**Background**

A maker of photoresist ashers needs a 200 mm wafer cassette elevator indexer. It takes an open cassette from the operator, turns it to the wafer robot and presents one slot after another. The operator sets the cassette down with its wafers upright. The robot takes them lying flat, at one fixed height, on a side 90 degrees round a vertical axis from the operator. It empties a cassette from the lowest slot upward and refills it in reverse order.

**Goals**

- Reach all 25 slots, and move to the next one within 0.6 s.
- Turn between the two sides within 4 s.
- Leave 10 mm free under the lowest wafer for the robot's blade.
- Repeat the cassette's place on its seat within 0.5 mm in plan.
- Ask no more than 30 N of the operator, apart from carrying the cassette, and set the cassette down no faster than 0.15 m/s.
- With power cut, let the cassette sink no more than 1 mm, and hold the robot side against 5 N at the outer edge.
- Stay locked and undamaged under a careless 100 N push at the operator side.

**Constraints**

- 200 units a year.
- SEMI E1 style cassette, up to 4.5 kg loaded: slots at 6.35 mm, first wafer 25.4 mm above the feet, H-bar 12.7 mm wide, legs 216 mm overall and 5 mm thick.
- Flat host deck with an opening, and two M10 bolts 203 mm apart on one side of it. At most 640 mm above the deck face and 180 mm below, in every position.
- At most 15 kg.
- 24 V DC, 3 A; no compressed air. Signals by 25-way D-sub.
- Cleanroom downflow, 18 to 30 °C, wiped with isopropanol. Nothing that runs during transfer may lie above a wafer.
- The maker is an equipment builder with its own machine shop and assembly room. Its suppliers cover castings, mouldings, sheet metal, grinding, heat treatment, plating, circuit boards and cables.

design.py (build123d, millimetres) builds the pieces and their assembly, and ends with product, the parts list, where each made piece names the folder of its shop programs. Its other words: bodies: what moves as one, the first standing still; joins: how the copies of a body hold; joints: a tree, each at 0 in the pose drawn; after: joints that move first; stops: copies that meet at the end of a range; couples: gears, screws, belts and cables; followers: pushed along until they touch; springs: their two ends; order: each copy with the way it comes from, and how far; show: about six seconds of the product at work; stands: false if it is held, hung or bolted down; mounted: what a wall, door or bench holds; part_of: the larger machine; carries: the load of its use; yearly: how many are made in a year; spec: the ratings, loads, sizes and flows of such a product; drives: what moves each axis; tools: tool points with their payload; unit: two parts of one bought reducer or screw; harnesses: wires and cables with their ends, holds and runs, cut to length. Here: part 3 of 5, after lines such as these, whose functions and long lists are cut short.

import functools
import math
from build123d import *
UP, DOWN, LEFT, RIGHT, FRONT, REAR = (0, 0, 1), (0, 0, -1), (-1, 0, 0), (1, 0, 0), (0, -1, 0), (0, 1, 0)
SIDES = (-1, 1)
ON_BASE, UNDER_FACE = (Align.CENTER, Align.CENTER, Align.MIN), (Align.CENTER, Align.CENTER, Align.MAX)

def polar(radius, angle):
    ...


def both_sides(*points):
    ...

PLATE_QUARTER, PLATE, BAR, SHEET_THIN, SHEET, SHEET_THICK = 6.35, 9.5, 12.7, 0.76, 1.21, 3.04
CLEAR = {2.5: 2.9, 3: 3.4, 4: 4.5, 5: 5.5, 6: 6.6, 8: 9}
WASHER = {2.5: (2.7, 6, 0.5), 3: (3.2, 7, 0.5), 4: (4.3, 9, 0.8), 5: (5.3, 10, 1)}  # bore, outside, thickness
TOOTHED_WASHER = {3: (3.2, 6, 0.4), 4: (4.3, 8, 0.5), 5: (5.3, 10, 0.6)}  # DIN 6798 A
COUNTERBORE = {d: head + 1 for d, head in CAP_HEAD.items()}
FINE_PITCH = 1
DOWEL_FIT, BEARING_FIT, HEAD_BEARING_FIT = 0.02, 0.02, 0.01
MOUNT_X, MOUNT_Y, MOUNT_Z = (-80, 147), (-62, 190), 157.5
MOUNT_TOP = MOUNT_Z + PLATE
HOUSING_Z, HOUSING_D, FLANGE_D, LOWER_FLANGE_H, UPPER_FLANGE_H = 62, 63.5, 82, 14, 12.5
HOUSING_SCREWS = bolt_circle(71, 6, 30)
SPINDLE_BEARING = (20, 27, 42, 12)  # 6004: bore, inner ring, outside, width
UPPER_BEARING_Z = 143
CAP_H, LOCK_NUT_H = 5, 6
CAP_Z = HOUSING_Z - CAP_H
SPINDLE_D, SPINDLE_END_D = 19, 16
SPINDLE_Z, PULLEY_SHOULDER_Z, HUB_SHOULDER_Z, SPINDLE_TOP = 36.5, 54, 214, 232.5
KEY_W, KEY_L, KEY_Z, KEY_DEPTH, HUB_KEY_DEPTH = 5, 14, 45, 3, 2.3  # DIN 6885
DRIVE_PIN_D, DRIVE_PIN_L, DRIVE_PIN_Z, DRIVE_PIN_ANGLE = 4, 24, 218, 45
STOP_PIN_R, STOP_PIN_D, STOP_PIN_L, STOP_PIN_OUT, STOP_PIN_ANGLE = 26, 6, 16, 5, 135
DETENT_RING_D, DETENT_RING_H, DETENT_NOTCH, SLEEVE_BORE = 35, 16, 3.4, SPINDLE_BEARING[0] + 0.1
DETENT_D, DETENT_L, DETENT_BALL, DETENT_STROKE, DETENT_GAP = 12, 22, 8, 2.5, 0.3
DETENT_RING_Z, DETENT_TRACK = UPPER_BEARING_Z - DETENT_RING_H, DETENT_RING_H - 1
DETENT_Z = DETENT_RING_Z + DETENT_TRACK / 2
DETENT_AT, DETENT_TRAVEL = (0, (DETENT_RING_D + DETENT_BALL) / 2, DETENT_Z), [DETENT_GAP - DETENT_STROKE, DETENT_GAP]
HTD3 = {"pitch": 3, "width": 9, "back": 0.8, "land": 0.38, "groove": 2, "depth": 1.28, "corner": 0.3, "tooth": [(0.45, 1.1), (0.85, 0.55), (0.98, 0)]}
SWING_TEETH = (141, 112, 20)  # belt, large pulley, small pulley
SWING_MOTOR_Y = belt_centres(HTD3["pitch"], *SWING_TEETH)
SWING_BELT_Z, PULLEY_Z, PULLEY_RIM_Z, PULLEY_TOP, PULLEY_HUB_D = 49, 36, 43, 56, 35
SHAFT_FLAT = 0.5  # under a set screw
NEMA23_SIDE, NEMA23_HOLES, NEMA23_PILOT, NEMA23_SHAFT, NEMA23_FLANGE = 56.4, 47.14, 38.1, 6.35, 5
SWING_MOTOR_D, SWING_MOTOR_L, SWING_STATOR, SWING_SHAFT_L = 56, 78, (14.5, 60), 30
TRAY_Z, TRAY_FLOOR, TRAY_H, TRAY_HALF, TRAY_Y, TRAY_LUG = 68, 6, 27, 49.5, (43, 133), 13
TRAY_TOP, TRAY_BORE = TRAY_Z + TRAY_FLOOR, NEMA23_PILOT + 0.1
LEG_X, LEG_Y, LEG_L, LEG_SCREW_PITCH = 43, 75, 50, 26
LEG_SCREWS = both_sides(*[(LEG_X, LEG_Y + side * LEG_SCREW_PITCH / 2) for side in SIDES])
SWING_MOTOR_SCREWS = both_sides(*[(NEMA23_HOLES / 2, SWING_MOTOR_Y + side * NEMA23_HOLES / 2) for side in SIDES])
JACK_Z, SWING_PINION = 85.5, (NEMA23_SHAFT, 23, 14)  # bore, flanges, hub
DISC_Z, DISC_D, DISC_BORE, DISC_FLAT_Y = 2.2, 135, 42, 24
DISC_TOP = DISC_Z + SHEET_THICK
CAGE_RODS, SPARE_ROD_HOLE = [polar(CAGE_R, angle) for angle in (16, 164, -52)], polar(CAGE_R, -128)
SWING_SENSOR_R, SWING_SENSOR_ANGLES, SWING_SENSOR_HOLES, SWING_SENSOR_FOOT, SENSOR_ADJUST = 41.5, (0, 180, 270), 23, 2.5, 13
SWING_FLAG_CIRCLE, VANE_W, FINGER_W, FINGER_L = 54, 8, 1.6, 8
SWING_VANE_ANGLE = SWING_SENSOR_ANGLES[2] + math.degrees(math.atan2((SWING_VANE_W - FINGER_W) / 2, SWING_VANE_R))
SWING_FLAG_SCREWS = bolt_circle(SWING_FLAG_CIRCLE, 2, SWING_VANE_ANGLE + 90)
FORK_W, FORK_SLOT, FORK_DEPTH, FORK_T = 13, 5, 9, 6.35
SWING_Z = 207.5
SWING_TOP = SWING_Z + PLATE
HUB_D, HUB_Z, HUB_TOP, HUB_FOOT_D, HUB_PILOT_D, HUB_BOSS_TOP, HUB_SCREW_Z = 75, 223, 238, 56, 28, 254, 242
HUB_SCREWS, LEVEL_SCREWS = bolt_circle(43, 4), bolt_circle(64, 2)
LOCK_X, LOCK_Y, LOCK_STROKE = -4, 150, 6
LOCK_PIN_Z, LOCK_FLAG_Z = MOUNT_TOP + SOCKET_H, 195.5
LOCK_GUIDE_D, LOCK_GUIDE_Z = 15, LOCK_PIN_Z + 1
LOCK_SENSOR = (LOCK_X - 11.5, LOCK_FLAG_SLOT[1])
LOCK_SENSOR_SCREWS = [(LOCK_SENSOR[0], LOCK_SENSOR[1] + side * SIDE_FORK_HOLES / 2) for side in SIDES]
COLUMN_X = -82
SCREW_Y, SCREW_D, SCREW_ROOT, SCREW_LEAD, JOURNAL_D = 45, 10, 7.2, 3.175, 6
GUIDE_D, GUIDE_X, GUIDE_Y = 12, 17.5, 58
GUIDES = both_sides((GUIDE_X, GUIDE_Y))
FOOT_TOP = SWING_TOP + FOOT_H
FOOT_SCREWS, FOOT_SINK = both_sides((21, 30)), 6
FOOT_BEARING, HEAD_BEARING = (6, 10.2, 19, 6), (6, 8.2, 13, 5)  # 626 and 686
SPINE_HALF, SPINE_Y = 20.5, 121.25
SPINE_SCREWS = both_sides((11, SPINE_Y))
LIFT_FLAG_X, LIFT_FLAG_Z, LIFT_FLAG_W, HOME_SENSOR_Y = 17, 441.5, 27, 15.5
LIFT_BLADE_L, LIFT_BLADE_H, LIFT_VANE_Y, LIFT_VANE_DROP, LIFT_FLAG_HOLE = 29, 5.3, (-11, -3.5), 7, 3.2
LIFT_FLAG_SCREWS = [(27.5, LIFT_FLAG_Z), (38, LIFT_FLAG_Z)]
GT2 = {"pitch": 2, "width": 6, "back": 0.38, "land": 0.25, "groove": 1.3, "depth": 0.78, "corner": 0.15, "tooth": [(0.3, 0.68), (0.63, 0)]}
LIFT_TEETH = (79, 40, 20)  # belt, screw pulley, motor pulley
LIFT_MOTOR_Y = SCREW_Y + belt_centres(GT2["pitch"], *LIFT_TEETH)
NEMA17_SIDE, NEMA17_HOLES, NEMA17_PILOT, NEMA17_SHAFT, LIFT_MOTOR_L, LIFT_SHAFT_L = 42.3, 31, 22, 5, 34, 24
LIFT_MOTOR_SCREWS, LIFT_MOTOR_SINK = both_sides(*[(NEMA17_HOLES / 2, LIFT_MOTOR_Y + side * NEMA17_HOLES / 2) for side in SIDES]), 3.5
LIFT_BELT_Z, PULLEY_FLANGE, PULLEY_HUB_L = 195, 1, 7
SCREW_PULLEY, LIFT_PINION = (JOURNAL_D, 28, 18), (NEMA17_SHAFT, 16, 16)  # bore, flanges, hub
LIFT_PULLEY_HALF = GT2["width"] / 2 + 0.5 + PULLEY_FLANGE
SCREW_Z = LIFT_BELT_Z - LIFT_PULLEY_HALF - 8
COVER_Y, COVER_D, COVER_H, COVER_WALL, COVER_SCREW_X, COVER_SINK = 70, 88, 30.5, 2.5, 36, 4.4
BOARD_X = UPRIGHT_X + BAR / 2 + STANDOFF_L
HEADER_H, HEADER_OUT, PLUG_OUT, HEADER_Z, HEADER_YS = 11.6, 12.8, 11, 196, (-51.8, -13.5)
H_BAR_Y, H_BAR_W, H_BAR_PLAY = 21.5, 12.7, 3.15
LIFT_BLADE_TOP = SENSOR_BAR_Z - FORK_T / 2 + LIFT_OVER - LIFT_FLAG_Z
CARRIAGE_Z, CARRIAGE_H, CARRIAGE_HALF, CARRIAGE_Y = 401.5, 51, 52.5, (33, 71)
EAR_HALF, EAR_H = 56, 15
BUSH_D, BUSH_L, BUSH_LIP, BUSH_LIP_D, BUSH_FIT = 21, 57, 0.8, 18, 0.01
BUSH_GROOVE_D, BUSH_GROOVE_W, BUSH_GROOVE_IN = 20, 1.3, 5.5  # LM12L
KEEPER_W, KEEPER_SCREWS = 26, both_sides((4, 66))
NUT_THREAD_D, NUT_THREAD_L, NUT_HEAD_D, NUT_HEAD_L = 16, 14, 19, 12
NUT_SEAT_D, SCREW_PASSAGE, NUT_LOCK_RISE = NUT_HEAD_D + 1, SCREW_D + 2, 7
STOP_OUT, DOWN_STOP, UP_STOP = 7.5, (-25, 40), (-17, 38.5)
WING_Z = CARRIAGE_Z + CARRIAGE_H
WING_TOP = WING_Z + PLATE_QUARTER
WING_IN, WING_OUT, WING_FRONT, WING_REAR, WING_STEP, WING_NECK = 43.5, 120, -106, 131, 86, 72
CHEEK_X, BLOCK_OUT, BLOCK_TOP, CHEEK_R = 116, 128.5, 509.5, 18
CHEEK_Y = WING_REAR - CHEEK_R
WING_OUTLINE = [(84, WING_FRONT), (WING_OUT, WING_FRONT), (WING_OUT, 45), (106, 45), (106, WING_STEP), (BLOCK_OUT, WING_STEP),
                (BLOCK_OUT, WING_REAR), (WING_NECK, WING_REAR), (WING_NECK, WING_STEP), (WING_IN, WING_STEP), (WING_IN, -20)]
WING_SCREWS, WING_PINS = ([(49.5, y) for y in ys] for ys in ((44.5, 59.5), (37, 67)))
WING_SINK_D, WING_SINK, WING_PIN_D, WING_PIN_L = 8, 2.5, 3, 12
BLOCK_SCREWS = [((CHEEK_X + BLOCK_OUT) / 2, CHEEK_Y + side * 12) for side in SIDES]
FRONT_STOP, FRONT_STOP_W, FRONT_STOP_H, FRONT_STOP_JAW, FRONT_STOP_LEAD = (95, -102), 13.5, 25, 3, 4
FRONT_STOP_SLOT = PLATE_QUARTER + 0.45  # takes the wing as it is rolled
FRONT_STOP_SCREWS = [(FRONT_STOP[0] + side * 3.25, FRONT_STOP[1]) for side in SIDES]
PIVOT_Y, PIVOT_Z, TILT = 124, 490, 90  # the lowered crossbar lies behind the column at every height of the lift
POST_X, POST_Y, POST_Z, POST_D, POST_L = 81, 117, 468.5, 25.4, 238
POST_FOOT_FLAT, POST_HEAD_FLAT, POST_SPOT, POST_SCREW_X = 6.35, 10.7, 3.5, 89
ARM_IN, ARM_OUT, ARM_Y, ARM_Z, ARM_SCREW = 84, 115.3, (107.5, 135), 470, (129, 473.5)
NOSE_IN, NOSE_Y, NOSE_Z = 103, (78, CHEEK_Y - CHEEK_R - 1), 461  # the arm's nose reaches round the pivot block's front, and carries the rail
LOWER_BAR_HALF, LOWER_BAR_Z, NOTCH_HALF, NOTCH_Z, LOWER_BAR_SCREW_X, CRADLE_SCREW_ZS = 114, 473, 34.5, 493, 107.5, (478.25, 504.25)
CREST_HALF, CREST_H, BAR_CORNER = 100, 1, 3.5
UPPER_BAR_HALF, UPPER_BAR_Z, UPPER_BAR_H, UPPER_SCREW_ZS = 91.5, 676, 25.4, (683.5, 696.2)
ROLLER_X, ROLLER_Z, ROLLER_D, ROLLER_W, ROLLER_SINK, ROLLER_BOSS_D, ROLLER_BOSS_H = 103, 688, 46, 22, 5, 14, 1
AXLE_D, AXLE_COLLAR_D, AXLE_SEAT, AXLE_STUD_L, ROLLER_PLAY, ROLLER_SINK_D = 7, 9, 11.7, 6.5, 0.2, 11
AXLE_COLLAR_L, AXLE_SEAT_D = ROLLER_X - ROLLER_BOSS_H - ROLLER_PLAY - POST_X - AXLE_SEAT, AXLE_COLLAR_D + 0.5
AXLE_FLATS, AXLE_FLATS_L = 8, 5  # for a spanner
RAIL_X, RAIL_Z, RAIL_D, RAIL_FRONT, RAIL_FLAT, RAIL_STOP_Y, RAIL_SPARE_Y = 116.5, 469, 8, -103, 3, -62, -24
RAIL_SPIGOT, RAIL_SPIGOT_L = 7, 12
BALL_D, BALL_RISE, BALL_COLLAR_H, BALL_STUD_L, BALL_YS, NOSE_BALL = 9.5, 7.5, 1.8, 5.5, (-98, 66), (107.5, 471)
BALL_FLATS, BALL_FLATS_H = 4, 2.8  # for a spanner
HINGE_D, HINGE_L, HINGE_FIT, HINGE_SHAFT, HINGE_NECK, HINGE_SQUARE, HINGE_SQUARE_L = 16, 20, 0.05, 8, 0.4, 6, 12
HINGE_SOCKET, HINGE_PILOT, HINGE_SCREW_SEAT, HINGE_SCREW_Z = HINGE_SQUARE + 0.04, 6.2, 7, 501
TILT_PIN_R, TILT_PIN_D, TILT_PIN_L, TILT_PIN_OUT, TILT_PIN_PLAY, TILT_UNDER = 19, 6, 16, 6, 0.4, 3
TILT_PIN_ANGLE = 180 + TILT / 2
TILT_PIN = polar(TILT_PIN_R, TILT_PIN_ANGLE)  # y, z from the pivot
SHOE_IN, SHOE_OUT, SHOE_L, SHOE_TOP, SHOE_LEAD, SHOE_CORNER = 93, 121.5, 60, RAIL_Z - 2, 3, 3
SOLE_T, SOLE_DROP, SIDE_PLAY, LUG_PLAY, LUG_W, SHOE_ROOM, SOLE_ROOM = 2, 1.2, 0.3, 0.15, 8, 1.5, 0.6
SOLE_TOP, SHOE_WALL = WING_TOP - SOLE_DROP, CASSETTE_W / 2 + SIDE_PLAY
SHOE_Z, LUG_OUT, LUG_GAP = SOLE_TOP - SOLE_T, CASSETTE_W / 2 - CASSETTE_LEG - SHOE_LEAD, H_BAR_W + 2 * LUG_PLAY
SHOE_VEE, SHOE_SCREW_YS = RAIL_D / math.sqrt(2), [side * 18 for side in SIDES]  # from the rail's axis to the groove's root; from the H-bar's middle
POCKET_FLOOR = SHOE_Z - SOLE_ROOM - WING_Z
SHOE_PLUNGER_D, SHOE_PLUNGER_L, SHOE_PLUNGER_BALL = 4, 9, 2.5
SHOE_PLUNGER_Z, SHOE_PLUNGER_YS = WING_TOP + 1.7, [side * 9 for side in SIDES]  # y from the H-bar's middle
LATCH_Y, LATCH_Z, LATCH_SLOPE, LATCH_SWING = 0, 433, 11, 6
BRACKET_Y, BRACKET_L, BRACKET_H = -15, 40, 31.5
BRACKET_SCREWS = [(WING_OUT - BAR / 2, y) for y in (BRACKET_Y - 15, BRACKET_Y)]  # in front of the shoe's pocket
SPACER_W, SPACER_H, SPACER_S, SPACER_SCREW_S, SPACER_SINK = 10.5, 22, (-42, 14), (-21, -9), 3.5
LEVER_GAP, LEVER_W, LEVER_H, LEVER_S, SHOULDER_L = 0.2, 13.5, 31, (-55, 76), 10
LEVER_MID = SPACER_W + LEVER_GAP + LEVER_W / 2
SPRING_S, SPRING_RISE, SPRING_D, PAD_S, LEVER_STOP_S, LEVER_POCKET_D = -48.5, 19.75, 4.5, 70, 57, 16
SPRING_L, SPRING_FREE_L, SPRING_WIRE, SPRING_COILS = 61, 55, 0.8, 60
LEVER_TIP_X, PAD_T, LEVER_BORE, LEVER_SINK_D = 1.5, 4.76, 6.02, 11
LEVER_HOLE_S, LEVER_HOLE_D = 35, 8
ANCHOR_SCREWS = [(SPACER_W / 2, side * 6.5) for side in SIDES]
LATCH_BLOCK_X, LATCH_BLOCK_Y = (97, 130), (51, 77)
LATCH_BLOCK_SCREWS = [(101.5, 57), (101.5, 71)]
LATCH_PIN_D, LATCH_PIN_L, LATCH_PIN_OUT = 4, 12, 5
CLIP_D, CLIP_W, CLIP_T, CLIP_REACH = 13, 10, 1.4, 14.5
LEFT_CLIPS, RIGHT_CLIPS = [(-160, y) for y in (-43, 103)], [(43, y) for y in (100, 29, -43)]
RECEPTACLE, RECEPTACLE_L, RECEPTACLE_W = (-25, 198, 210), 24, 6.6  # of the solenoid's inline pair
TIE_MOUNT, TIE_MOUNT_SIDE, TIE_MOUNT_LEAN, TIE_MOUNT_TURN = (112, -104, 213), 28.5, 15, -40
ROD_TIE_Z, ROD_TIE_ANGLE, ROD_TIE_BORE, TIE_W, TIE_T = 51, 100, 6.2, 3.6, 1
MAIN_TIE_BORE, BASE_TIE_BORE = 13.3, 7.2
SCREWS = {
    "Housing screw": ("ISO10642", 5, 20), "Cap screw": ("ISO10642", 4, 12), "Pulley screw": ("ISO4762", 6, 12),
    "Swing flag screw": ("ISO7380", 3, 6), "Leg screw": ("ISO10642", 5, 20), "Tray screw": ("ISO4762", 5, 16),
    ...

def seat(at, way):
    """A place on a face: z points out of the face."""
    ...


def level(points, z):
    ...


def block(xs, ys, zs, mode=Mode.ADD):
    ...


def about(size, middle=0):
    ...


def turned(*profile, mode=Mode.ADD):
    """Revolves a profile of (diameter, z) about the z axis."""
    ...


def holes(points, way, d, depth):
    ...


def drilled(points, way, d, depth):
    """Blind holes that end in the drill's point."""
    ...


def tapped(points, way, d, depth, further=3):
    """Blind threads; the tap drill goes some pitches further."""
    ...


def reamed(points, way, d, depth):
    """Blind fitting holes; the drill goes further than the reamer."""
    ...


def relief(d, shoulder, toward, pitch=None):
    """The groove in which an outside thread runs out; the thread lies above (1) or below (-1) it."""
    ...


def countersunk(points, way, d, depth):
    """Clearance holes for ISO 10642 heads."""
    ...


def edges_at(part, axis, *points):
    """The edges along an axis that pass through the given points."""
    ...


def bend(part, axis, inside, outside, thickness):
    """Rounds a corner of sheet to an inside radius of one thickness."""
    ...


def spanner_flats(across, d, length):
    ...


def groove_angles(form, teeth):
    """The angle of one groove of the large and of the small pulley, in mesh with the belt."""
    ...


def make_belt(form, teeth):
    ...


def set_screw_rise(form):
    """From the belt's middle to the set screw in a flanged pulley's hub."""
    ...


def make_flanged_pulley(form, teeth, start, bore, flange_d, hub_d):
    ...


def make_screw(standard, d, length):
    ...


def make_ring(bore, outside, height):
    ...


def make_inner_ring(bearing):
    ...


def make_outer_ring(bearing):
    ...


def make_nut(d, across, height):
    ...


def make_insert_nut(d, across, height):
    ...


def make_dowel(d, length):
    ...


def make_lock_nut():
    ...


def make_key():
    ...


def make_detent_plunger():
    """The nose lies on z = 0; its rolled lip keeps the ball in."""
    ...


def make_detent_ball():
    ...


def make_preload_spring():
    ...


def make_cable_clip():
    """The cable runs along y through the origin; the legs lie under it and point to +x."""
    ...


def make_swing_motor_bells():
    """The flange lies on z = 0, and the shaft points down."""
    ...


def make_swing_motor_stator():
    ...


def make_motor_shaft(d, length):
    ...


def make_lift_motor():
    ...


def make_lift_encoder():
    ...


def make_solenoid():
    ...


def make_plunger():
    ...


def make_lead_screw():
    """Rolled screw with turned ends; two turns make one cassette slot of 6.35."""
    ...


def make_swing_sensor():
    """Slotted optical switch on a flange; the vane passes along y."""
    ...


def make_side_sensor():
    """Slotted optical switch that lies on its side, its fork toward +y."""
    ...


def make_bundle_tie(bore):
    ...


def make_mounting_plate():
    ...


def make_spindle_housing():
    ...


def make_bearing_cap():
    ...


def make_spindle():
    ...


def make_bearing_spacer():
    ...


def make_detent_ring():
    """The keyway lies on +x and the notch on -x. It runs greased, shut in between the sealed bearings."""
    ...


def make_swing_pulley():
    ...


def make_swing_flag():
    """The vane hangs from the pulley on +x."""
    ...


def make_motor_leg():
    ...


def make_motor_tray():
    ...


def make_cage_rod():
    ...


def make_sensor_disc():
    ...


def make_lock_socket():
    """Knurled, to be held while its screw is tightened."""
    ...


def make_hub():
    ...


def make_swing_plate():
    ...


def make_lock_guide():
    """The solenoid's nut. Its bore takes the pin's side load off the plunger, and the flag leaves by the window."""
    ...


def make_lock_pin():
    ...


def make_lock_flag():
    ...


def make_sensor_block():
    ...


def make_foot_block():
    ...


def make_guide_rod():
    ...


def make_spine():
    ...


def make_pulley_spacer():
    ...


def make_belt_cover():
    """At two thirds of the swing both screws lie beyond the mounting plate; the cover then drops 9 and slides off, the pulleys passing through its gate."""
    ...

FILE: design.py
# ---------------------------------------------------------------- carriage and platform

def make_carriage():
    with BuildPart() as carriage:
        block(about(2 * CARRIAGE_HALF), CARRIAGE_Y, (0, CARRIAGE_H))
        block(about(2 * EAR_HALF), CARRIAGE_Y, (CARRIAGE_H - EAR_H, CARRIAGE_H))
        holes(level(GUIDES, CARRIAGE_H), UP, BUSH_LIP_D, CARRIAGE_H)
        holes(level(GUIDES, CARRIAGE_H), UP, BUSH_D - BUSH_FIT, CARRIAGE_H - BUSH_LIP)
        for d, depth in ((SCREW_PASSAGE, CARRIAGE_H), (NUT_THREAD_D, NUT_HEAD_L + NUT_THREAD_L + 2), (NUT_SEAT_D, NUT_HEAD_L)):
            holes([(0, SCREW_Y, 0)], DOWN, d, depth)  # seat of the lead nut
        drilled([(0, SCREW_Y, 0)], DOWN, NUT_THREAD_D - FINE_PITCH, NUT_HEAD_L + NUT_THREAD_L + 5)
        holes([(0, CARRIAGE_Y[1], NUT_LOCK_RISE)], REAR, 5, CARRIAGE_Y[1] - SCREW_Y)  # its set screw keeps the nut from winding out
        tapped(level(both_sides(*WING_SCREWS), CARRIAGE_H), UP, 4, 10)
        reamed(level(both_sides(*WING_PINS), CARRIAGE_H), UP, WING_PIN_D - DOWEL_FIT, WING_PIN_L / 2 + 1)
        tapped(level(KEEPER_SCREWS, CARRIAGE_H), UP, 3, 8)
        tapped([(*UP_STOP, CARRIAGE_H)], UP, 3, 10)
        tapped([(*DOWN_STOP, 0)], DOWN, 3, 10)
        tapped([(x, CARRIAGE_Y[0], z - CARRIAGE_Z) for x, z in LIFT_FLAG_SCREWS], FRONT, 3, 6)
    return carriage.part


def make_bush_keeper():
    """Slides from the rear into the upper groove of both ball bushes."""
    with BuildPart() as keeper:
        with BuildSketch() as outline:
            with Locations((0, GUIDE_Y)):
                Rectangle(KEEPER_W, CARRIAGE_Y[1] - GUIDE_Y, align=(Align.CENTER, Align.MIN))
            fillet(outline.vertices().group_by(Axis.Y)[-1], 1.5)
            with Locations(*GUIDES):
                Circle(BUSH_GROOVE_D / 2 + 0.1, mode=Mode.SUBTRACT)
            with Locations(*KEEPER_SCREWS):
                Circle(CLEAR[3] / 2, mode=Mode.SUBTRACT)
        extrude(amount=SHEET)
    return keeper.part


def make_lift_flag():
    """The blade reaches toward -y, under the H-bar, into the top sensor; the vane below it dips into the home sensor."""
    outside, inside = about(SHEET_THIN)
    with BuildPart() as flag:
        block((outside, LIFT_FLAG_W), (-SHEET_THIN, 0), about(VANE_W))
        block((outside, inside), (LIFT_VANE_Y[0], 0), about(VANE_W))
        bend(flag, Axis.Z, [(inside, -SHEET_THIN, 0)], [(outside, 0, 0)], SHEET_THIN)
        block((outside, inside), LIFT_VANE_Y, (-LIFT_VANE_DROP, 0))
        block((outside, inside), (-LIFT_BLADE_L, LIFT_VANE_Y[1]), (LIFT_BLADE_TOP - LIFT_BLADE_H, LIFT_BLADE_TOP))
        holes([(x - LIFT_FLAG_X, 0, 0) for x, z in LIFT_FLAG_SCREWS], REAR, LIFT_FLAG_HOLE, SHEET_THIN)
    return flag.part


def shoe_pocket():
    """It runs out through the wing's outer edge."""
    inner, corner = SHOE_IN - SHOE_ROOM, SHOE_CORNER + SHOE_ROOM
    with BuildSketch(Plane.XY.offset(POCKET_FLOOR), mode=Mode.PRIVATE) as pocket:
        with Locations((inner, H_BAR_Y)):
            RectangleRounded(WING_OUT + corner - inner, SHOE_L + 2 * SHOE_ROOM, corner, align=(Align.MIN, Align.CENTER))
    return pocket.sketch.face()


def plain_wing():
    with BuildPart() as wing:
        with BuildSketch() as outline:
            Polygon(*WING_OUTLINE, align=None)
            inside = [WING_OUTLINE[k] for k in (3, 4, 8, 10)]
            fillet([v for v in outline.vertices() if any(math.dist((v.X, v.Y), p) < 0.01 for p in inside)], 3.5)
        extrude(amount=PLATE_QUARTER)
        extrude(shoe_pocket(), amount=PLATE_QUARTER, mode=Mode.SUBTRACT)
        for d, depth in ((CLEAR[4], PLATE_QUARTER), (WING_SINK_D, WING_SINK)):
            holes(level(WING_SCREWS, PLATE_QUARTER), UP, d, depth)
        holes(level(WING_PINS, 0), DOWN, WING_PIN_D + DOWEL_FIT, PLATE_QUARTER)
        holes(level(BLOCK_SCREWS, 0), DOWN, CLEAR[5], PLATE_QUARTER)
        holes(level(FRONT_STOP_SCREWS, 0), DOWN, 2.5, PLATE_QUARTER)
        holes([(RAIL_X, RAIL_STOP_Y, 0), (RAIL_X, RAIL_SPARE_Y, 0)], DOWN, 3, PLATE_QUARTER)
    return wing.part


def make_right_wing():
    with BuildPart() as wing:
        add(plain_wing())
        countersunk(level(BRACKET_SCREWS, PLATE_QUARTER), UP, 3, PLATE_QUARTER)
        holes(level(LATCH_BLOCK_SCREWS, 0), DOWN, 3, PLATE_QUARTER)
    return wing.part


def make_left_wing():
    return mirror(plain_wing(), Plane.YZ)


def make_right_pivot_block():
    top, pivot, screw_z = (z - WING_TOP for z in (BLOCK_TOP, PIVOT_Z, HINGE_SCREW_Z))
    middle, end_play = (CHEEK_X + BLOCK_OUT) / 2, math.degrees(TILT_PIN_PLAY / 2 / TILT_PIN_R)
    with BuildPart() as cheek:
        with BuildSketch(Plane.YZ.offset(CHEEK_X)):
            with Locations((CHEEK_Y, top - CHEEK_R)):
                Circle(CHEEK_R)
                Rectangle(2 * CHEEK_R, top - CHEEK_R, align=(Align.CENTER, Align.MAX))
        extrude(amount=BLOCK_OUT - CHEEK_X)
        with BuildSketch(Plane.YZ.offset(CHEEK_X)):  # the tilt pin's arc
            with BuildLine(mode=Mode.PRIVATE):
                arc = CenterArc((PIVOT_Y, pivot), TILT_PIN_R, TILT_PIN_ANGLE - TILT + end_play, TILT + TILT_UNDER)
            SlotArc(arc, TILT_PIN_D + TILT_PIN_PLAY)
        extrude(amount=TILT_PIN_OUT, mode=Mode.SUBTRACT)
        block((CHEEK_X, BLOCK_OUT), about(HINGE_SOCKET, PIVOT_Y), about(HINGE_SOCKET, pivot), Mode.SUBTRACT)  # takes the hinge's square
        holes([(BLOCK_OUT, PIVOT_Y, pivot)], RIGHT, HINGE_PILOT, BLOCK_OUT - CHEEK_X)
        for d, floor in ((4, pivot), (HINGE_SCREW_SEAT, screw_z)):
            holes([(middle, PIVOT_Y, top)], UP, d, top - floor)  # its set screw takes up the play
        tapped(level(BLOCK_SCREWS, 0), DOWN, 5, 9)
    return cheek.part


def make_left_pivot_block():
    return mirror(make_right_pivot_block(), Plane.YZ)


def make_front_stop():
    """Straddles the wing's front edge, and is screwed to it by its lower jaw; the origin lies between its screws."""
    edge = WING_FRONT - FRONT_STOP[1]
    clamp_screws = [(x - FRONT_STOP[0], 0) for x, y in FRONT_STOP_SCREWS]
    with BuildPart() as stop:
        block(about(FRONT_STOP_W), (edge - 7, -edge), (0, FRONT_STOP_H))
        chamfer(edges_at(stop, Axis.X, (0, -edge, FRONT_STOP_H)), FRONT_STOP_LEAD)  # leads the cassette in
        block(about(FRONT_STOP_W), (edge, -edge), (FRONT_STOP_JAW, FRONT_STOP_JAW + FRONT_STOP_SLOT), Mode.SUBTRACT)
        holes(level(clamp_screws, 0), DOWN, CLEAR[2.5], FRONT_STOP_JAW)
    return stop.part


# ---------------------------------------------------------------- cradle

def make_right_arm():
    """z = 0 is the pivot's level."""
    side, back, front = POST_X + POST_D / 2, POST_Y + POST_FOOT_FLAT, NOSE_Y[0]
    height, chin, rail = (ARM_Z - PIVOT_Z, BLOCK_TOP - PIVOT_Z), NOSE_Z - PIVOT_Z, RAIL_Z - PIVOT_Z
    with BuildPart() as arm:
        block((side, ARM_OUT), ARM_Y, height)
        block((ARM_IN, ARM_OUT), (back, ARM_Y[1]), height)
        block((NOSE_IN, ARM_OUT), (front, ARM_Y[0]), height)
        block((NOSE_IN, BLOCK_OUT), NOSE_Y, (chin, height[1]))
        reamed([(RAIL_X, front, rail)], FRONT, RAIL_SPIGOT, RAIL_SPIGOT_L + 0.3)
        holes([(RAIL_X, front + RAIL_SPIGOT_L / 2, chin)], DOWN, 4, rail - chin)  # its set screw bears on the spigot's flat
        tapped([(NOSE_BALL[0], front, NOSE_BALL[1] - PIVOT_Z)], FRONT, 3, BALL_STUD_L + 1.5)
        holes([(ARM_OUT, PIVOT_Y, 0)], RIGHT, HINGE_D - HINGE_FIT, HINGE_L)
        reamed([(ARM_OUT, PIVOT_Y + TILT_PIN[0], TILT_PIN[1])], RIGHT, TILT_PIN_D - DOWEL_FIT, TILT_PIN_L - TILT_PIN_OUT + 0.5)
        holes([(POST_SCREW_X, ARM_Y[1], z - PIVOT_Z) for z in CRADLE_SCREW_ZS], REAR, 4, ARM_Y[1] - back)
        tapped([(LOWER_BAR_SCREW_X, ARM_Y[1], z - PIVOT_Z) for z in CRADLE_SCREW_ZS], REAR, 5, 11.5)
        tapped([(ARM_IN, ARM_SCREW[0], ARM_SCREW[1] - PIVOT_Z)], LEFT, 4, 7.5)
    return arm.part


def make_left_arm():
    return mirror(make_right_arm(), Plane.YZ)


def make_rail():
    """Along z from its shoulder to its free end; the ball studs stand on +y."""
    length, spigot = NOSE_Y[0] - RAIL_FRONT, RAIL_SPIGOT - 0.03
    with BuildPart() as rail:
        turned((0, -RAIL_SPIGOT_L), (spigot - 1, -RAIL_SPIGOT_L), (spigot, 0.5 - RAIL_SPIGOT_L), (spigot, 0), (RAIL_D, 0),
               (RAIL_D, length - 0.5), (RAIL_D - 1, length), (0, length))
        block(about(RAIL_D), (-RAIL_D, SHAFT_FLAT - RAIL_SPIGOT / 2), about(5, -RAIL_SPIGOT_L / 2), Mode.SUBTRACT)
        for y in BALL_YS:
            block(about(RAIL_D), (RAIL_FLAT, RAIL_D), about(7, NOSE_Y[0] - y), Mode.SUBTRACT)
            holes([(0, RAIL_FLAT, NOSE_Y[0] - y)], REAR, 3, RAIL_D)
        holes([(0, -RAIL_D / 2, NOSE_Y[0] - H_BAR_Y - y) for y in SHOE_SCREW_YS], FRONT, 3, RAIL_D)
    return rail.part


def make_ball_stud():
    neck = 1.75
    under = BALL_RISE - math.sqrt((BALL_D / 2) ** 2 - neck ** 2)
    with BuildPart() as stud:
        with BuildSketch(Plane.XZ):
            with BuildLine():
                Polyline((0, BALL_RISE + BALL_D / 2), (0, -BALL_STUD_L), (1.1, -BALL_STUD_L), (1.5, 0.4 - BALL_STUD_L), (1.5, 0),
                         (2.5, 0), (2.5, BALL_COLLAR_H), (neck, BALL_COLLAR_H + 0.75), (neck, under))
                ThreePointArc((neck, under), (BALL_D / 2, BALL_RISE), (0, BALL_RISE + BALL_D / 2))
            make_face()
        revolve(axis=Axis.Z)
        relief(3, 0, -1)
        spanner_flats(BALL_FLATS, BALL_D, BALL_FLATS_H)
    return stud.part


def make_cassette_shoe():
    """The origin lies under the rail's axis, in the H-bar's middle; the cassette stands on -x."""
    inner, lug, wall, outer = (x - RAIL_X for x in (SHOE_IN, LUG_OUT, SHOE_WALL, SHOE_OUT))
    top = SHOE_TOP - SHOE_Z
    with BuildPart() as shoe:
        block((inner, outer), about(SHOE_L), (0, SOLE_T))
        fillet(shoe.edges().filter_by(Axis.Z).group_by(Axis.X)[0], SHOE_CORNER)
        block((wall, outer), about(SHOE_L), (0, top))
        for side in SIDES:
            block((inner, lug), about(LUG_W, side * (LUG_GAP + LUG_W) / 2), (0, top))
        chamfer(edges_at(shoe, Axis.Y, (wall, 0, top)) + edges_at(shoe, Axis.X, *[(0, side * LUG_GAP / 2, top) for side in SIDES]), SHOE_LEAD)
        with BuildSketch(Plane.XZ):  # V-groove for the rail
            with Locations((0, RAIL_Z - SHOE_Z)):
                RegularPolygon(SHOE_VEE, 4)
        extrude(amount=SHOE_L / 2, both=True, mode=Mode.SUBTRACT)
        countersunk([(0, y, 0) for y in SHOE_SCREW_YS], DOWN, 3, top)
        # Threads for the plungers; they stay empty in the right shoe
        holes([(outer, y, SHOE_PLUNGER_Z - SHOE_Z) for y in SHOE_PLUNGER_YS], RIGHT, SHOE_PLUNGER_D, outer - wall)
    return shoe.part


def make_shoe_plunger():
    """The nose lies on z = 0; the ball is drawn as a cassette midway between the shoes holds it."""
    d, length = SHOE_PLUNGER_D, SHOE_PLUNGER_L
    with BuildPart() as plunger:
        turned((0, 0), (d - 1, 0), (d, 0.5), (d, length - 0.5), (d - 1, length), (0, length))
        block(about(d), about(0.6), (length - 1, length), Mode.SUBTRACT)
        with Locations((0, 0, SHOE_PLUNGER_BALL / 2 - SIDE_PLAY)):
            Sphere(SHOE_PLUNGER_BALL / 2)
    return plunger.part


def make_right_post():
    foot_screws = [(POST_SCREW_X - POST_X, -POST_D / 2, z - POST_Z) for z in CRADLE_SCREW_ZS]
    with BuildPart() as post:
        Cylinder(POST_D / 2, POST_L, align=ON_BASE)
        chamfer(post.edges().filter_by(GeomType.CIRCLE), 1.2)
        block(about(POST_D), (POST_FOOT_FLAT, POST_D), (0, BLOCK_TOP - POST_Z), Mode.SUBTRACT)
        block(about(POST_D), (POST_HEAD_FLAT, POST_D), (UPPER_BAR_Z - POST_Z, POST_L), Mode.SUBTRACT)
        holes(foot_screws, FRONT, CLEAR[4], POST_D)
        with BuildSketch(Plane.XZ.offset(POST_SPOT)):  # seat of the screw heads
            with Locations((POST_SCREW_X - POST_X - 4, 0)):
                RectangleRounded(POST_D, 2 * (BLOCK_TOP - POST_Z), 4, align=(Align.MIN, Align.CENTER))
        extrude(amount=POST_D / 2, mode=Mode.SUBTRACT)
        head_screws = [(0, -POST_D / 2, z - POST_Z) for z in UPPER_SCREW_ZS]
        holes(head_screws, FRONT, 4, POST_D)
        holes(head_screws, FRONT, CLEAR[4], 12)
        holes([(POST_D / 2, 0, ROLLER_Z - POST_Z)], RIGHT, AXLE_SEAT_D, POST_D / 2 - AXLE_SEAT)
        tapped([(AXLE_SEAT, 0, ROLLER_Z - POST_Z)], RIGHT, 5, AXLE_STUD_L + 1.2, further=2)
    return post.part


def make_left_post():
    return mirror(make_right_post(), Plane.YZ)


def make_lower_crossbar():
    """Lies flat, y up from its lower edge; the notch clears the column as the cradle tilts."""
    with BuildPart() as bar:
        with BuildSketch() as outline:
            Rectangle(2 * LOWER_BAR_HALF, BLOCK_TOP - LOWER_BAR_Z, align=(Align.CENTER, Align.MIN))
            Rectangle(2 * NOTCH_HALF, NOTCH_Z - LOWER_BAR_Z, align=(Align.CENTER, Align.MIN), mode=Mode.SUBTRACT)
            fillet(outline.vertices(), BAR_CORNER)
            with Locations((0, BLOCK_TOP - LOWER_BAR_Z)):  # the upper edge steps up between the screws
                Rectangle(2 * (CREST_HALF + CREST_H), CREST_H, align=(Align.CENTER, Align.MIN))
            with Locations(*both_sides((CREST_HALF + CREST_H, BLOCK_TOP - LOWER_BAR_Z + BAR_CORNER))):
                Circle(BAR_CORNER, mode=Mode.SUBTRACT)
            with Locations(*both_sides(*[(LOWER_BAR_SCREW_X, z - LOWER_BAR_Z) for z in CRADLE_SCREW_ZS])):
                Circle(CLEAR[5] / 2, mode=Mode.SUBTRACT)
        extrude(amount=PLATE_QUARTER)
    return bar.part


def make_upper_crossbar():
    with BuildPart() as bar:
        with BuildSketch():
            RectangleRounded(2 * UPPER_BAR_HALF, UPPER_BAR_H, BAR_CORNER, align=(Align.CENTER, Align.MIN))
            with Locations(*both_sides(*[(POST_X, z - UPPER_BAR_Z) for z in UPPER_SCREW_ZS])):
                Circle(CLEAR[4] / 2, mode=Mode.SUBTRACT)
        extrude(amount=PLATE_QUARTER)
    return bar.part


def make_roller_axle():
    end, journal = AXLE_COLLAR_L + ROLLER_BOSS_H + ROLLER_W - ROLLER_SINK + 2 * ROLLER_PLAY, AXLE_D - 0.08
    with BuildPart() as axle:
        turned((0, -AXLE_STUD_L), (4, -AXLE_STUD_L), (5, 0.5 - AXLE_STUD_L), (5, 0), (AXLE_COLLAR_D, 0), (AXLE_COLLAR_D, AXLE_COLLAR_L),
               (journal, AXLE_COLLAR_L), (journal, end - 0.3), (journal - 0.6, end), (0, end))
        relief(5, 0, -1)
        spanner_flats(AXLE_FLATS, AXLE_COLLAR_D, AXLE_FLATS_L)
        tapped([(0, 0, end)], UP, 4, 8.5)
    return axle.part


def make_roller():
    with BuildPart() as roller:
        with BuildSketch(Plane.XZ) as section:
            with BuildLine():
                edge = ROLLER_D / 2 - 1.5
                Polyline((edge, 0), (AXLE_D / 2, 0), (AXLE_D / 2, ROLLER_W), (edge, ROLLER_W))
                ThreePointArc((edge, ROLLER_W), (ROLLER_D / 2, ROLLER_W / 2), (edge, 0))
            make_face()
            fillet(section.vertices().group_by(Axis.X)[-1], 6)
        revolve(axis=Axis.Z)
        turned((AXLE_D, -ROLLER_BOSS_H), (ROLLER_BOSS_D, -ROLLER_BOSS_H), (ROLLER_BOSS_D, 0), (AXLE_D, 0))
        holes([(0, 0, ROLLER_W)], UP, ROLLER_SINK_D, ROLLER_SINK)
    return roller.part


# ---------------------------------------------------------------- latch

def along_latch(s):
    """y and z of a point on the latch's centre line."""
    y, z = polar(s, LATCH_SLOPE)
    return LATCH_Y + y, LATCH_Z + z

def make_latch_bracket():
    """Hangs from z = 0; its outer face is x = 0. The slots set the lever's height."""
    slots = [(y, z - WING_Z) for y, z in map(along_latch, SPACER_SCREW_S)]
    with BuildPart() as bracket:
        block((-BAR, 0), about(BRACKET_L, BRACKET_Y), (-BRACKET_H, 0))
        for width, depth in ((CLEAR[3], BAR), (COUNTERBORE[3], SPACER_SINK)):
            with BuildSketch(Plane.YZ.offset(-BAR)):
                with Locations(*slots):
                    SlotCenterToCenter(5, width, rotation=90)
            extrude(amount=depth, mode=Mode.SUBTRACT)
        tapped([(x - WING_OUT, y, 0) for x, y in BRACKET_SCREWS], UP, 3, 7)
    return bracket.part


def make_latch_spacer():
    with BuildPart() as spacer:
        block((0, SPACER_W), SPACER_S, about(SPACER_H))
        fillet(spacer.edges().filter_by(Axis.Z).group_by(Axis.Y)[0], 4)
        holes([(0, s, 0) for s in SPACER_SCREW_S], LEFT, 3, SPACER_W)
        holes([(0, 0, 0)], LEFT, 5, SPACER_W)
        tapped([(x, SPACER_S[1], z) for x, z in ANCHOR_SCREWS], REAR, 3, 6)
    return spacer.part


def make_latch_lever():
    with BuildPart() as lever:
        block(about(LEVER_W), LEVER_S, about(LEVER_H))
        holes([(LEVER_W / 2, 0, 0)], RIGHT, LEVER_BORE, LEVER_W)
        holes([(LEVER_W / 2, 0, 0)], RIGHT, LEVER_SINK_D, LEVER_W + 2 * LEVER_GAP - SHOULDER_L)
        holes([(-LEVER_W / 2, LEVER_STOP_S, 0)], LEFT, LEVER_POCKET_D, 5)  # the stop pin plays in here
        tapped([(0, SPRING_S, LEVER_H / 2)], UP, 3, 7)
        tapped([(0, SPRING_S, -LEVER_H / 2)], DOWN, 3, 7)
        tapped([(LEVER_TIP_X, LEVER_S[0], 0)], FRONT, 3, 7)
        holes([(0, PAD_S, LEVER_H / 2)], UP, CLEAR[4], LEVER_H)
        holes([(0, LEVER_HOLE_S, -LEVER_H / 2)], DOWN, LEVER_HOLE_D, LEVER_H)
    return lever.part


def make_spring_anchor():
    """A flat C whose horns reach over and under the lever."""
    reach, half = LEVER_MID + 3, SPRING_RISE + 2
    with BuildPart() as anchor:
        with BuildSketch() as outline:
            with Locations((1, 0)):
                Rectangle(reach - 1, 2 * half, align=(Align.MIN, Align.CENTER))
            fillet(outline.vertices().group_by(Axis.X)[0], 9)
            with Locations((SPACER_W - 1, 0)):
                Rectangle(reach, 2 * half - 8, align=(Align.MIN, Align.CENTER), mode=Mode.SUBTRACT)
            fillet(outline.vertices().group_by(Axis.X)[-1], 1)
            with Locations(*ANCHOR_SCREWS):
                Circle(CLEAR[3] / 2, mode=Mode.SUBTRACT)
            with Locations(*[(LEVER_MID, side * SPRING_RISE) for side in SIDES]):
                Circle(0.75, mode=Mode.SUBTRACT)
        extrude(amount=SHEET)
    return anchor.part


def make_latch_spring():  # the envelope of the coil and its two loops
    return make_ring(SPRING_D - 2 * SPRING_WIRE, SPRING_D, SPRING_L)


def make_strike_pad():
    with BuildPart() as pad:
        with BuildSketch():
            RectangleRounded(LEVER_W, 2 * (LEVER_S[1] - PAD_S), 2)
            Circle(2, mode=Mode.SUBTRACT)
        extrude(amount=PAD_T)
    return pad.part


def make_latch_stop_block():
    y, z = along_latch(LEVER_STOP_S)
    with BuildPart() as stop:
        block(LATCH_BLOCK_X, LATCH_BLOCK_Y, (-BAR, 0))
        holes(level(LATCH_BLOCK_SCREWS, 0), UP, CLEAR[3], BAR)
        reamed([(LATCH_BLOCK_X[1], y, z - WING_Z)], RIGHT, LATCH_PIN_D - DOWEL_FIT, LATCH_PIN_L - LATCH_PIN_OUT + 1)
    return stop.part


# ---------------------------------------------------------------- assembly

COLUMN = Pos(COLUMN_X, 0, 0)
LATCH = COLUMN * Pos(WING_OUT, LATCH_Y, LATCH_Z) * Rot(LATCH_SLOPE, 0, 0)
SWING_SENSORS = [Rot(0, 0, angle) * Pos(SWING_SENSOR_R, 0, DISC_TOP) for angle in SWING_SENSOR_ANGLES]
SWING_SENSOR_SCREWS = [polar(SWING_SENSOR_R + side * SWING_SENSOR_HOLES / 2, angle) for angle in SWING_SENSOR_ANGLES for side in SIDES]
HEADERS = [COLUMN * Location(Plane((BOARD_X, y, HEADER_Z), x_dir=REAR, z_dir=LEFT)) for y in HEADER_YS]
CLIPS = ([Pos(x - CLIP_REACH, y, SWING_TOP + CLIP_D / 2 + CLIP_T) for x, y in LEFT_CLIPS]
         + [Pos(x + CLIP_REACH, y, SWING_TOP - CLIP_D / 2 + CLIP_T) * Rot(0, 180, 0) for x, y in RIGHT_CLIPS])
TIE_MOUNT_WAY = Rot(0, 0, TIE_MOUNT_TURN) * Rot(0, -TIE_MOUNT_LEAN, 0)
RECEPTACLE_END = (RECEPTACLE, RIGHT, FRONT)
LOCK_END = ((RECEPTACLE[0] - RECEPTACLE_L - PLUG_OUT, *RECEPTACLE[1:]), LEFT, REAR)
ROD_TIE = Pos(*CAGE_RODS[0], ROD_TIE_Z) * Rot(0, 0, ROD_TIE_ANGLE)
ROLLER_END = ROLLER_X + ROLLER_W - ROLLER_SINK + ROLLER_PLAY


def free_end(at, out, row):
    way = Vector(out).normalized()
    return Location(Plane(at, x_dir=Vector(row) - way * way.dot(Vector(row)), z_dir=way))


def put(part, points, way, frame=Location()):
    return [frame * seat(at, way) * part for at in points]


def screws(name, points, way, frame=Location()):
    return put(make_screw(*SCREWS[name]), points, way, frame)


def set_screws(name, shaft, frame):
    """One on the shaft's flat, and one square to it."""
    out = shaft / 2 + SCREWS[name][2]
    return screws(name, [(out - SHAFT_FLAT, 0, 0)], RIGHT, frame) + screws(name, [(0, out, 0)], REAR, frame)


def outward(part, x, y, z):
    """A left and a right copy, each with its z pointing away from the column."""
    return [COLUMN * seat((side * x, y, z), (side, 0, 0)) * part for side in SIDES]


if __name__ == "__main__":
    washer_3, washer_4, washer_5, nut_3 = make_ring(*WASHER[3]), make_ring(*WASHER[4]), make_ring(*WASHER[5]), make_nut(3, 5.5, 2.4)
    toothed_3, toothed_4, toothed_5 = (make_ring(*TOOTHED_WASHER[d]) for d in (3, 4, 5))  # drawn without their teeth
    swing_sensor, side_sensor, clip, rail, ball_stud, key = make_swing_sensor(), make_side_sensor(), make_cable_clip(), make_rail(), make_ball_stud(), make_key()
    shoe, main_tie, base_tie = make_cassette_shoe(), make_bundle_tie(MAIN_TIE_BORE), make_bundle_tie(BASE_TIE_BORE)
    spindle_bearings = [(0, 0, HOUSING_Z), (0, 0, UPPER_BEARING_Z)]
    foot_bearings = [(0, SCREW_Y, SWING_TOP + k * FOOT_BEARING[3]) for k in range(2)]
    lift_set_z = LIFT_BELT_Z + set_screw_rise(GT2)
    assembly = Compound(children=[
        Pos(0, 0, MOUNT_Z) * make_mounting_plate(),  # Mounting plate-1
        Pos(0, 0, HOUSING_Z) * make_spindle_housing(),  # Spindle housing-1
        *screws("Housing screw", level(HOUSING_SCREWS, MOUNT_TOP), UP),  # Housing screw
        *put(make_outer_ring(SPINDLE_BEARING), spindle_bearings, UP),  # Spindle bearing outer
        *put(make_inner_ring(SPINDLE_BEARING), spindle_bearings, UP),  # Spindle bearing inner
        Pos(0, 0, HOUSING_Z + SPINDLE_BEARING[3]) * make_preload_spring(),  # Wave washer-1
        seat((0, DETENT_RING_D / 2 + DETENT_GAP, DETENT_Z), REAR) * make_detent_plunger(),  # Detent plunger-1
        seat(DETENT_AT, REAR) * make_detent_ball(),  # Detent ball-1
        Pos(0, 0, CAP_Z) * make_bearing_cap(),  # Bearing cap-1
        *screws("Cap screw", level(HOUSING_SCREWS, CAP_Z), DOWN),  # Cap screw
        Pos(0, 0, SPINDLE_Z) * make_spindle(),  # Spindle-1
        Rot(0, 0, 180) * Pos(SPINDLE_BEARING[0] / 2 - KEY_DEPTH, 0, DETENT_Z) * key,  # Detent key-1
        Rot(0, 0, 180) * Pos(0, 0, DETENT_RING_Z) * make_detent_ring(),  # Detent ring-1
        Pos(0, 0, HOUSING_Z + SPINDLE_BEARING[3]) * make_bearing_spacer(),  # Bearing spacer-1
        Pos(0, 0, HOUSING_Z - LOCK_NUT_H) * make_lock_nut(),  # Spindle nut-1
        Pos(SPINDLE_END_D / 2 - KEY_DEPTH, 0, KEY_Z) * key,  # Pulley key-1
        Pos(0, 0, PULLEY_Z) * make_swing_pulley(),  # Swing pulley-1
        Pos(*polar(STOP_PIN_R, STOP_PIN_ANGLE), PULLEY_TOP + STOP_PIN_OUT - STOP_PIN_L) * make_dowel(STOP_PIN_D, STOP_PIN_L),  # Swing stop pin-1
        *put(make_ring(6.4, 25, 1.5), [(0, 0, PULLEY_Z)], DOWN),  # Pulley washer
        *screws("Pulley screw", [(0, 0, PULLEY_Z - 1.5)], DOWN),  # Pulley screw
        Pos(0, 0, PULLEY_RIM_Z) * Rot(0, 0, SWING_VANE_ANGLE) * make_swing_flag(),  # Swing flag-1
        *screws("Swing flag screw", level(SWING_FLAG_SCREWS, PULLEY_RIM_Z - SHEET), DOWN),  # Swing flag screw
        *put(make_motor_leg(), both_sides((LEG_X, LEG_Y, TRAY_TOP)), UP),  # Motor leg
        *screws("Leg screw", level(LEG_SCREWS, MOUNT_TOP), UP),  # Leg screw
        Pos(0, 0, TRAY_Z) * make_motor_tray(),  # Motor tray-1
        *put(washer_5, level(LEG_SCREWS, TRAY_Z), DOWN),  # Tray washer
        *screws("Tray screw", level(LEG_SCREWS, TRAY_Z - WASHER[5][2]), DOWN),  # Tray screw
        *screws("Jack screw", both_sides((LEG_X, LEG_Y + LEG_L / 2 + SCREWS["Jack screw"][2], JACK_Z)), REAR),  # Jack screw
        Pos(0, SWING_MOTOR_Y, TRAY_TOP) * make_swing_motor_bells(),  # Swing motor-1
        Pos(0, SWING_MOTOR_Y, TRAY_TOP + SWING_STATOR[0]) * make_swing_motor_stator(),  # Swing motor stator-1
        Pos(0, SWING_MOTOR_Y, TRAY_TOP) * make_motor_shaft(NEMA23_SHAFT, SWING_SHAFT_L),  # Swing motor shaft-1
        *put(washer_4, level(SWING_MOTOR_SCREWS, TRAY_TOP + NEMA23_FLANGE), UP),  # Swing motor washer
        *screws("Swing motor screw", level(SWING_MOTOR_SCREWS, TRAY_TOP + NEMA23_FLANGE + WASHER[4][2]), UP),  # Swing motor screw
        Pos(0, SWING_MOTOR_Y, SWING_BELT_Z) * make_flanged_pulley(HTD3, SWING_TEETH[2], groove_angles(HTD3, SWING_TEETH)[1], *SWING_PINION),  # Swing pinion-1
        *set_screws("Swing pinion screw", NEMA23_SHAFT, Pos(0, SWING_MOTOR_Y, SWING_BELT_Z + set_screw_rise(HTD3))),  # Swing pinion screw
        Pos(0, 0, SWING_BELT_Z) * make_belt(HTD3, SWING_TEETH),  # Swing belt-1
        *put(make_cage_rod(), level(CAGE_RODS, DISC_TOP), UP),  # Cage rod
        *screws("Cage rod screw", level(CAGE_RODS, MOUNT_TOP), UP),  # Cage rod screw
        Pos(0, 0, DISC_Z) * make_sensor_disc(),  # Sensor disc-1
        *screws("Disc screw", level(CAGE_RODS, DISC_Z), DOWN),  # Disc screw
        *[place * swing_sensor for place in SWING_SENSORS],  # Swing sensor
        *screws("Swing sensor screw", level(SWING_SENSOR_SCREWS, DISC_Z), DOWN),  # Swing sensor screw
        *put(nut_3, level(SWING_SENSOR_SCREWS, DISC_TOP + SWING_SENSOR_FOOT), UP),  # Swing sensor nut
        Pos(LOCK_X, LOCK_Y, MOUNT_TOP) * make_lock_socket(),  # Lock socket-1
        *screws("Socket screw", [(LOCK_X, LOCK_Y, MOUNT_Z)], DOWN),  # Socket screw

        Rot(0, 0, DRIVE_PIN_ANGLE) * seat((-DRIVE_PIN_L / 2, 0, DRIVE_PIN_Z), RIGHT) * make_dowel(DRIVE_PIN_D, DRIVE_PIN_L),  # Drive pin-1
        Pos(0, 0, HUB_SHOULDER_Z) * make_hub(),  # Hub-1
        *screws("Spindle screw", [(0, 0, HUB_SCREW_Z)], UP),  # Spindle screw
        *screws("Hub screw", level(HUB_SCREWS, HUB_TOP), UP),  # Hub screw
        *screws("Levelling screw", level(LEVEL_SCREWS, SWING_TOP + SCREWS["Levelling screw"][2]), UP),  # Levelling screw
        Pos(0, 0, SWING_Z) * make_swing_plate(),  # Swing plate-1
        Pos(LOCK_X, LOCK_Y, SWING_TOP) * make_solenoid(),  # Lock solenoid-1
        Pos(LOCK_X, LOCK_Y, SWING_TOP) * make_plunger(),  # Lock plunger-1
        Pos(LOCK_X, LOCK_Y, LOCK_GUIDE_Z) * make_lock_guide(),  # Lock guide-1
        Pos(LOCK_X, LOCK_Y, LOCK_FLAG_Z) * make_lock_flag(),  # Lock flag-1
        Pos(LOCK_X, LOCK_Y, LOCK_PIN_Z) * make_lock_pin(),  # Lock pin-1
        Pos(*LOCK_SENSOR, SWING_TOP) * make_sensor_block(),  # Sensor block-1
        Pos(*LOCK_SENSOR, SWING_TOP + BAR) * Rot(0, 0, -90) * side_sensor,  # Lock sensor-1
        *screws("Lock sensor screw", level(LOCK_SENSOR_SCREWS, SWING_TOP + BAR + FORK_T), UP),  # Lock sensor screw
        *[place * clip for place in CLIPS],  # Cable clip
        *put(washer_4, level(LEFT_CLIPS + RIGHT_CLIPS, SWING_TOP + 2 * CLIP_T), UP),  # Clip washer
        *screws("Clip screw", level(LEFT_CLIPS + RIGHT_CLIPS, SWING_TOP + 2 * CLIP_T + WASHER[4][2]), UP),  # Clip screw

        COLUMN * Pos(0, 0, SWING_TOP) * make_foot_block(),  # Foot block-1
        *put(toothed_4, level(FOOT_SCREWS, FOOT_TOP - FOOT_SINK), UP, COLUMN),  # Foot washer
        *screws("Foot screw", level(FOOT_SCREWS, FOOT_TOP - FOOT_SINK + TOOTHED_WASHER[4][2]), UP, COLUMN),  # Foot screw
        *put(make_outer_ring(FOOT_BEARING), foot_bearings, UP, COLUMN),  # Foot bearing outer
        *put(make_inner_ring(FOOT_BEARING), foot_bearings, UP, COLUMN),  # Foot bearing inner
        COLUMN * Pos(0, SCREW_Y, SCREW_Z) * make_lead_screw(),  # Lead screw-1
        *put(make_pulley_spacer(), [(0, SCREW_Y, SWING_TOP)], DOWN, COLUMN),  # Pulley spacer
        COLUMN * Pos(0, SCREW_Y, LIFT_BELT_Z) * make_flanged_pulley(GT2, LIFT_TEETH[1], groove_angles(GT2, LIFT_TEETH)[0], *SCREW_PULLEY),  # Screw pulley-1
        *put(make_insert_nut(6, 10, 5.2), [(0, SCREW_Y, LIFT_BELT_Z - LIFT_PULLEY_HALF)], DOWN, COLUMN),  # Screw end nut
        COLUMN * Pos(0, LIFT_MOTOR_Y, SWING_TOP) * make_lift_motor(),  # Lift motor-1
        COLUMN * Pos(0, LIFT_MOTOR_Y, SWING_TOP + LIFT_MOTOR_L) * make_lift_encoder(),  # Lift encoder-1
        COLUMN * Pos(0, LIFT_MOTOR_Y, SWING_TOP) * make_motor_shaft(NEMA17_SHAFT, LIFT_SHAFT_L),  # Lift motor shaft-1
        *put(toothed_3, level(LIFT_MOTOR_SCREWS, SWING_Z + LIFT_MOTOR_SINK), DOWN, COLUMN),  # Lift motor washer
        *screws("Lift motor screw", level(LIFT_MOTOR_SCREWS, SWING_Z + LIFT_MOTOR_SINK - TOOTHED_WASHER[3][2]), DOWN, COLUMN),  # Lift motor screw
        COLUMN * Pos(0, LIFT_MOTOR_Y, LIFT_BELT_Z) * make_flanged_pulley(GT2, LIFT_TEETH[2], groove_angles(GT2, LIFT_TEETH)[1], *LIFT_PINION),  # Lift pinion-1
        *set_screws("Lift pulley screw", JOURNAL_D, COLUMN * Pos(0, SCREW_Y, lift_set_z)),  # Lift pulley screw
        *set_screws("Lift pulley screw", NEMA17_SHAFT, COLUMN * Pos(0, LIFT_MOTOR_Y, lift_set_z)),  # Lift pulley screw
        COLUMN * Pos(0, SCREW_Y, LIFT_BELT_Z) * make_belt(GT2, LIFT_TEETH),  # Lift belt-1
        COLUMN * Pos(0, COVER_Y, SWING_Z - COVER_H) * make_belt_cover(),  # Belt cover-1
        *screws("Cover screw", both_sides((COVER_SCREW_X, COVER_Y, SWING_Z - COVER_H + COVER_SINK)), DOWN, COLUMN),  # Cover screw
        *put(make_guide_rod(), level(GUIDES, SWING_TOP), UP, COLUMN),  # Guide rod
        *screws("Guide foot screw", level(GUIDES, SWING_Z), DOWN, COLUMN),  # Guide foot screw
        COLUMN * Pos(0, SPINE_Y, SWING_TOP) * make_spine(),  # Spine-1
        *screws("Spine foot screw", level(SPINE_SCREWS, SWING_Z), DOWN, COLUMN),  # Spine foot screw
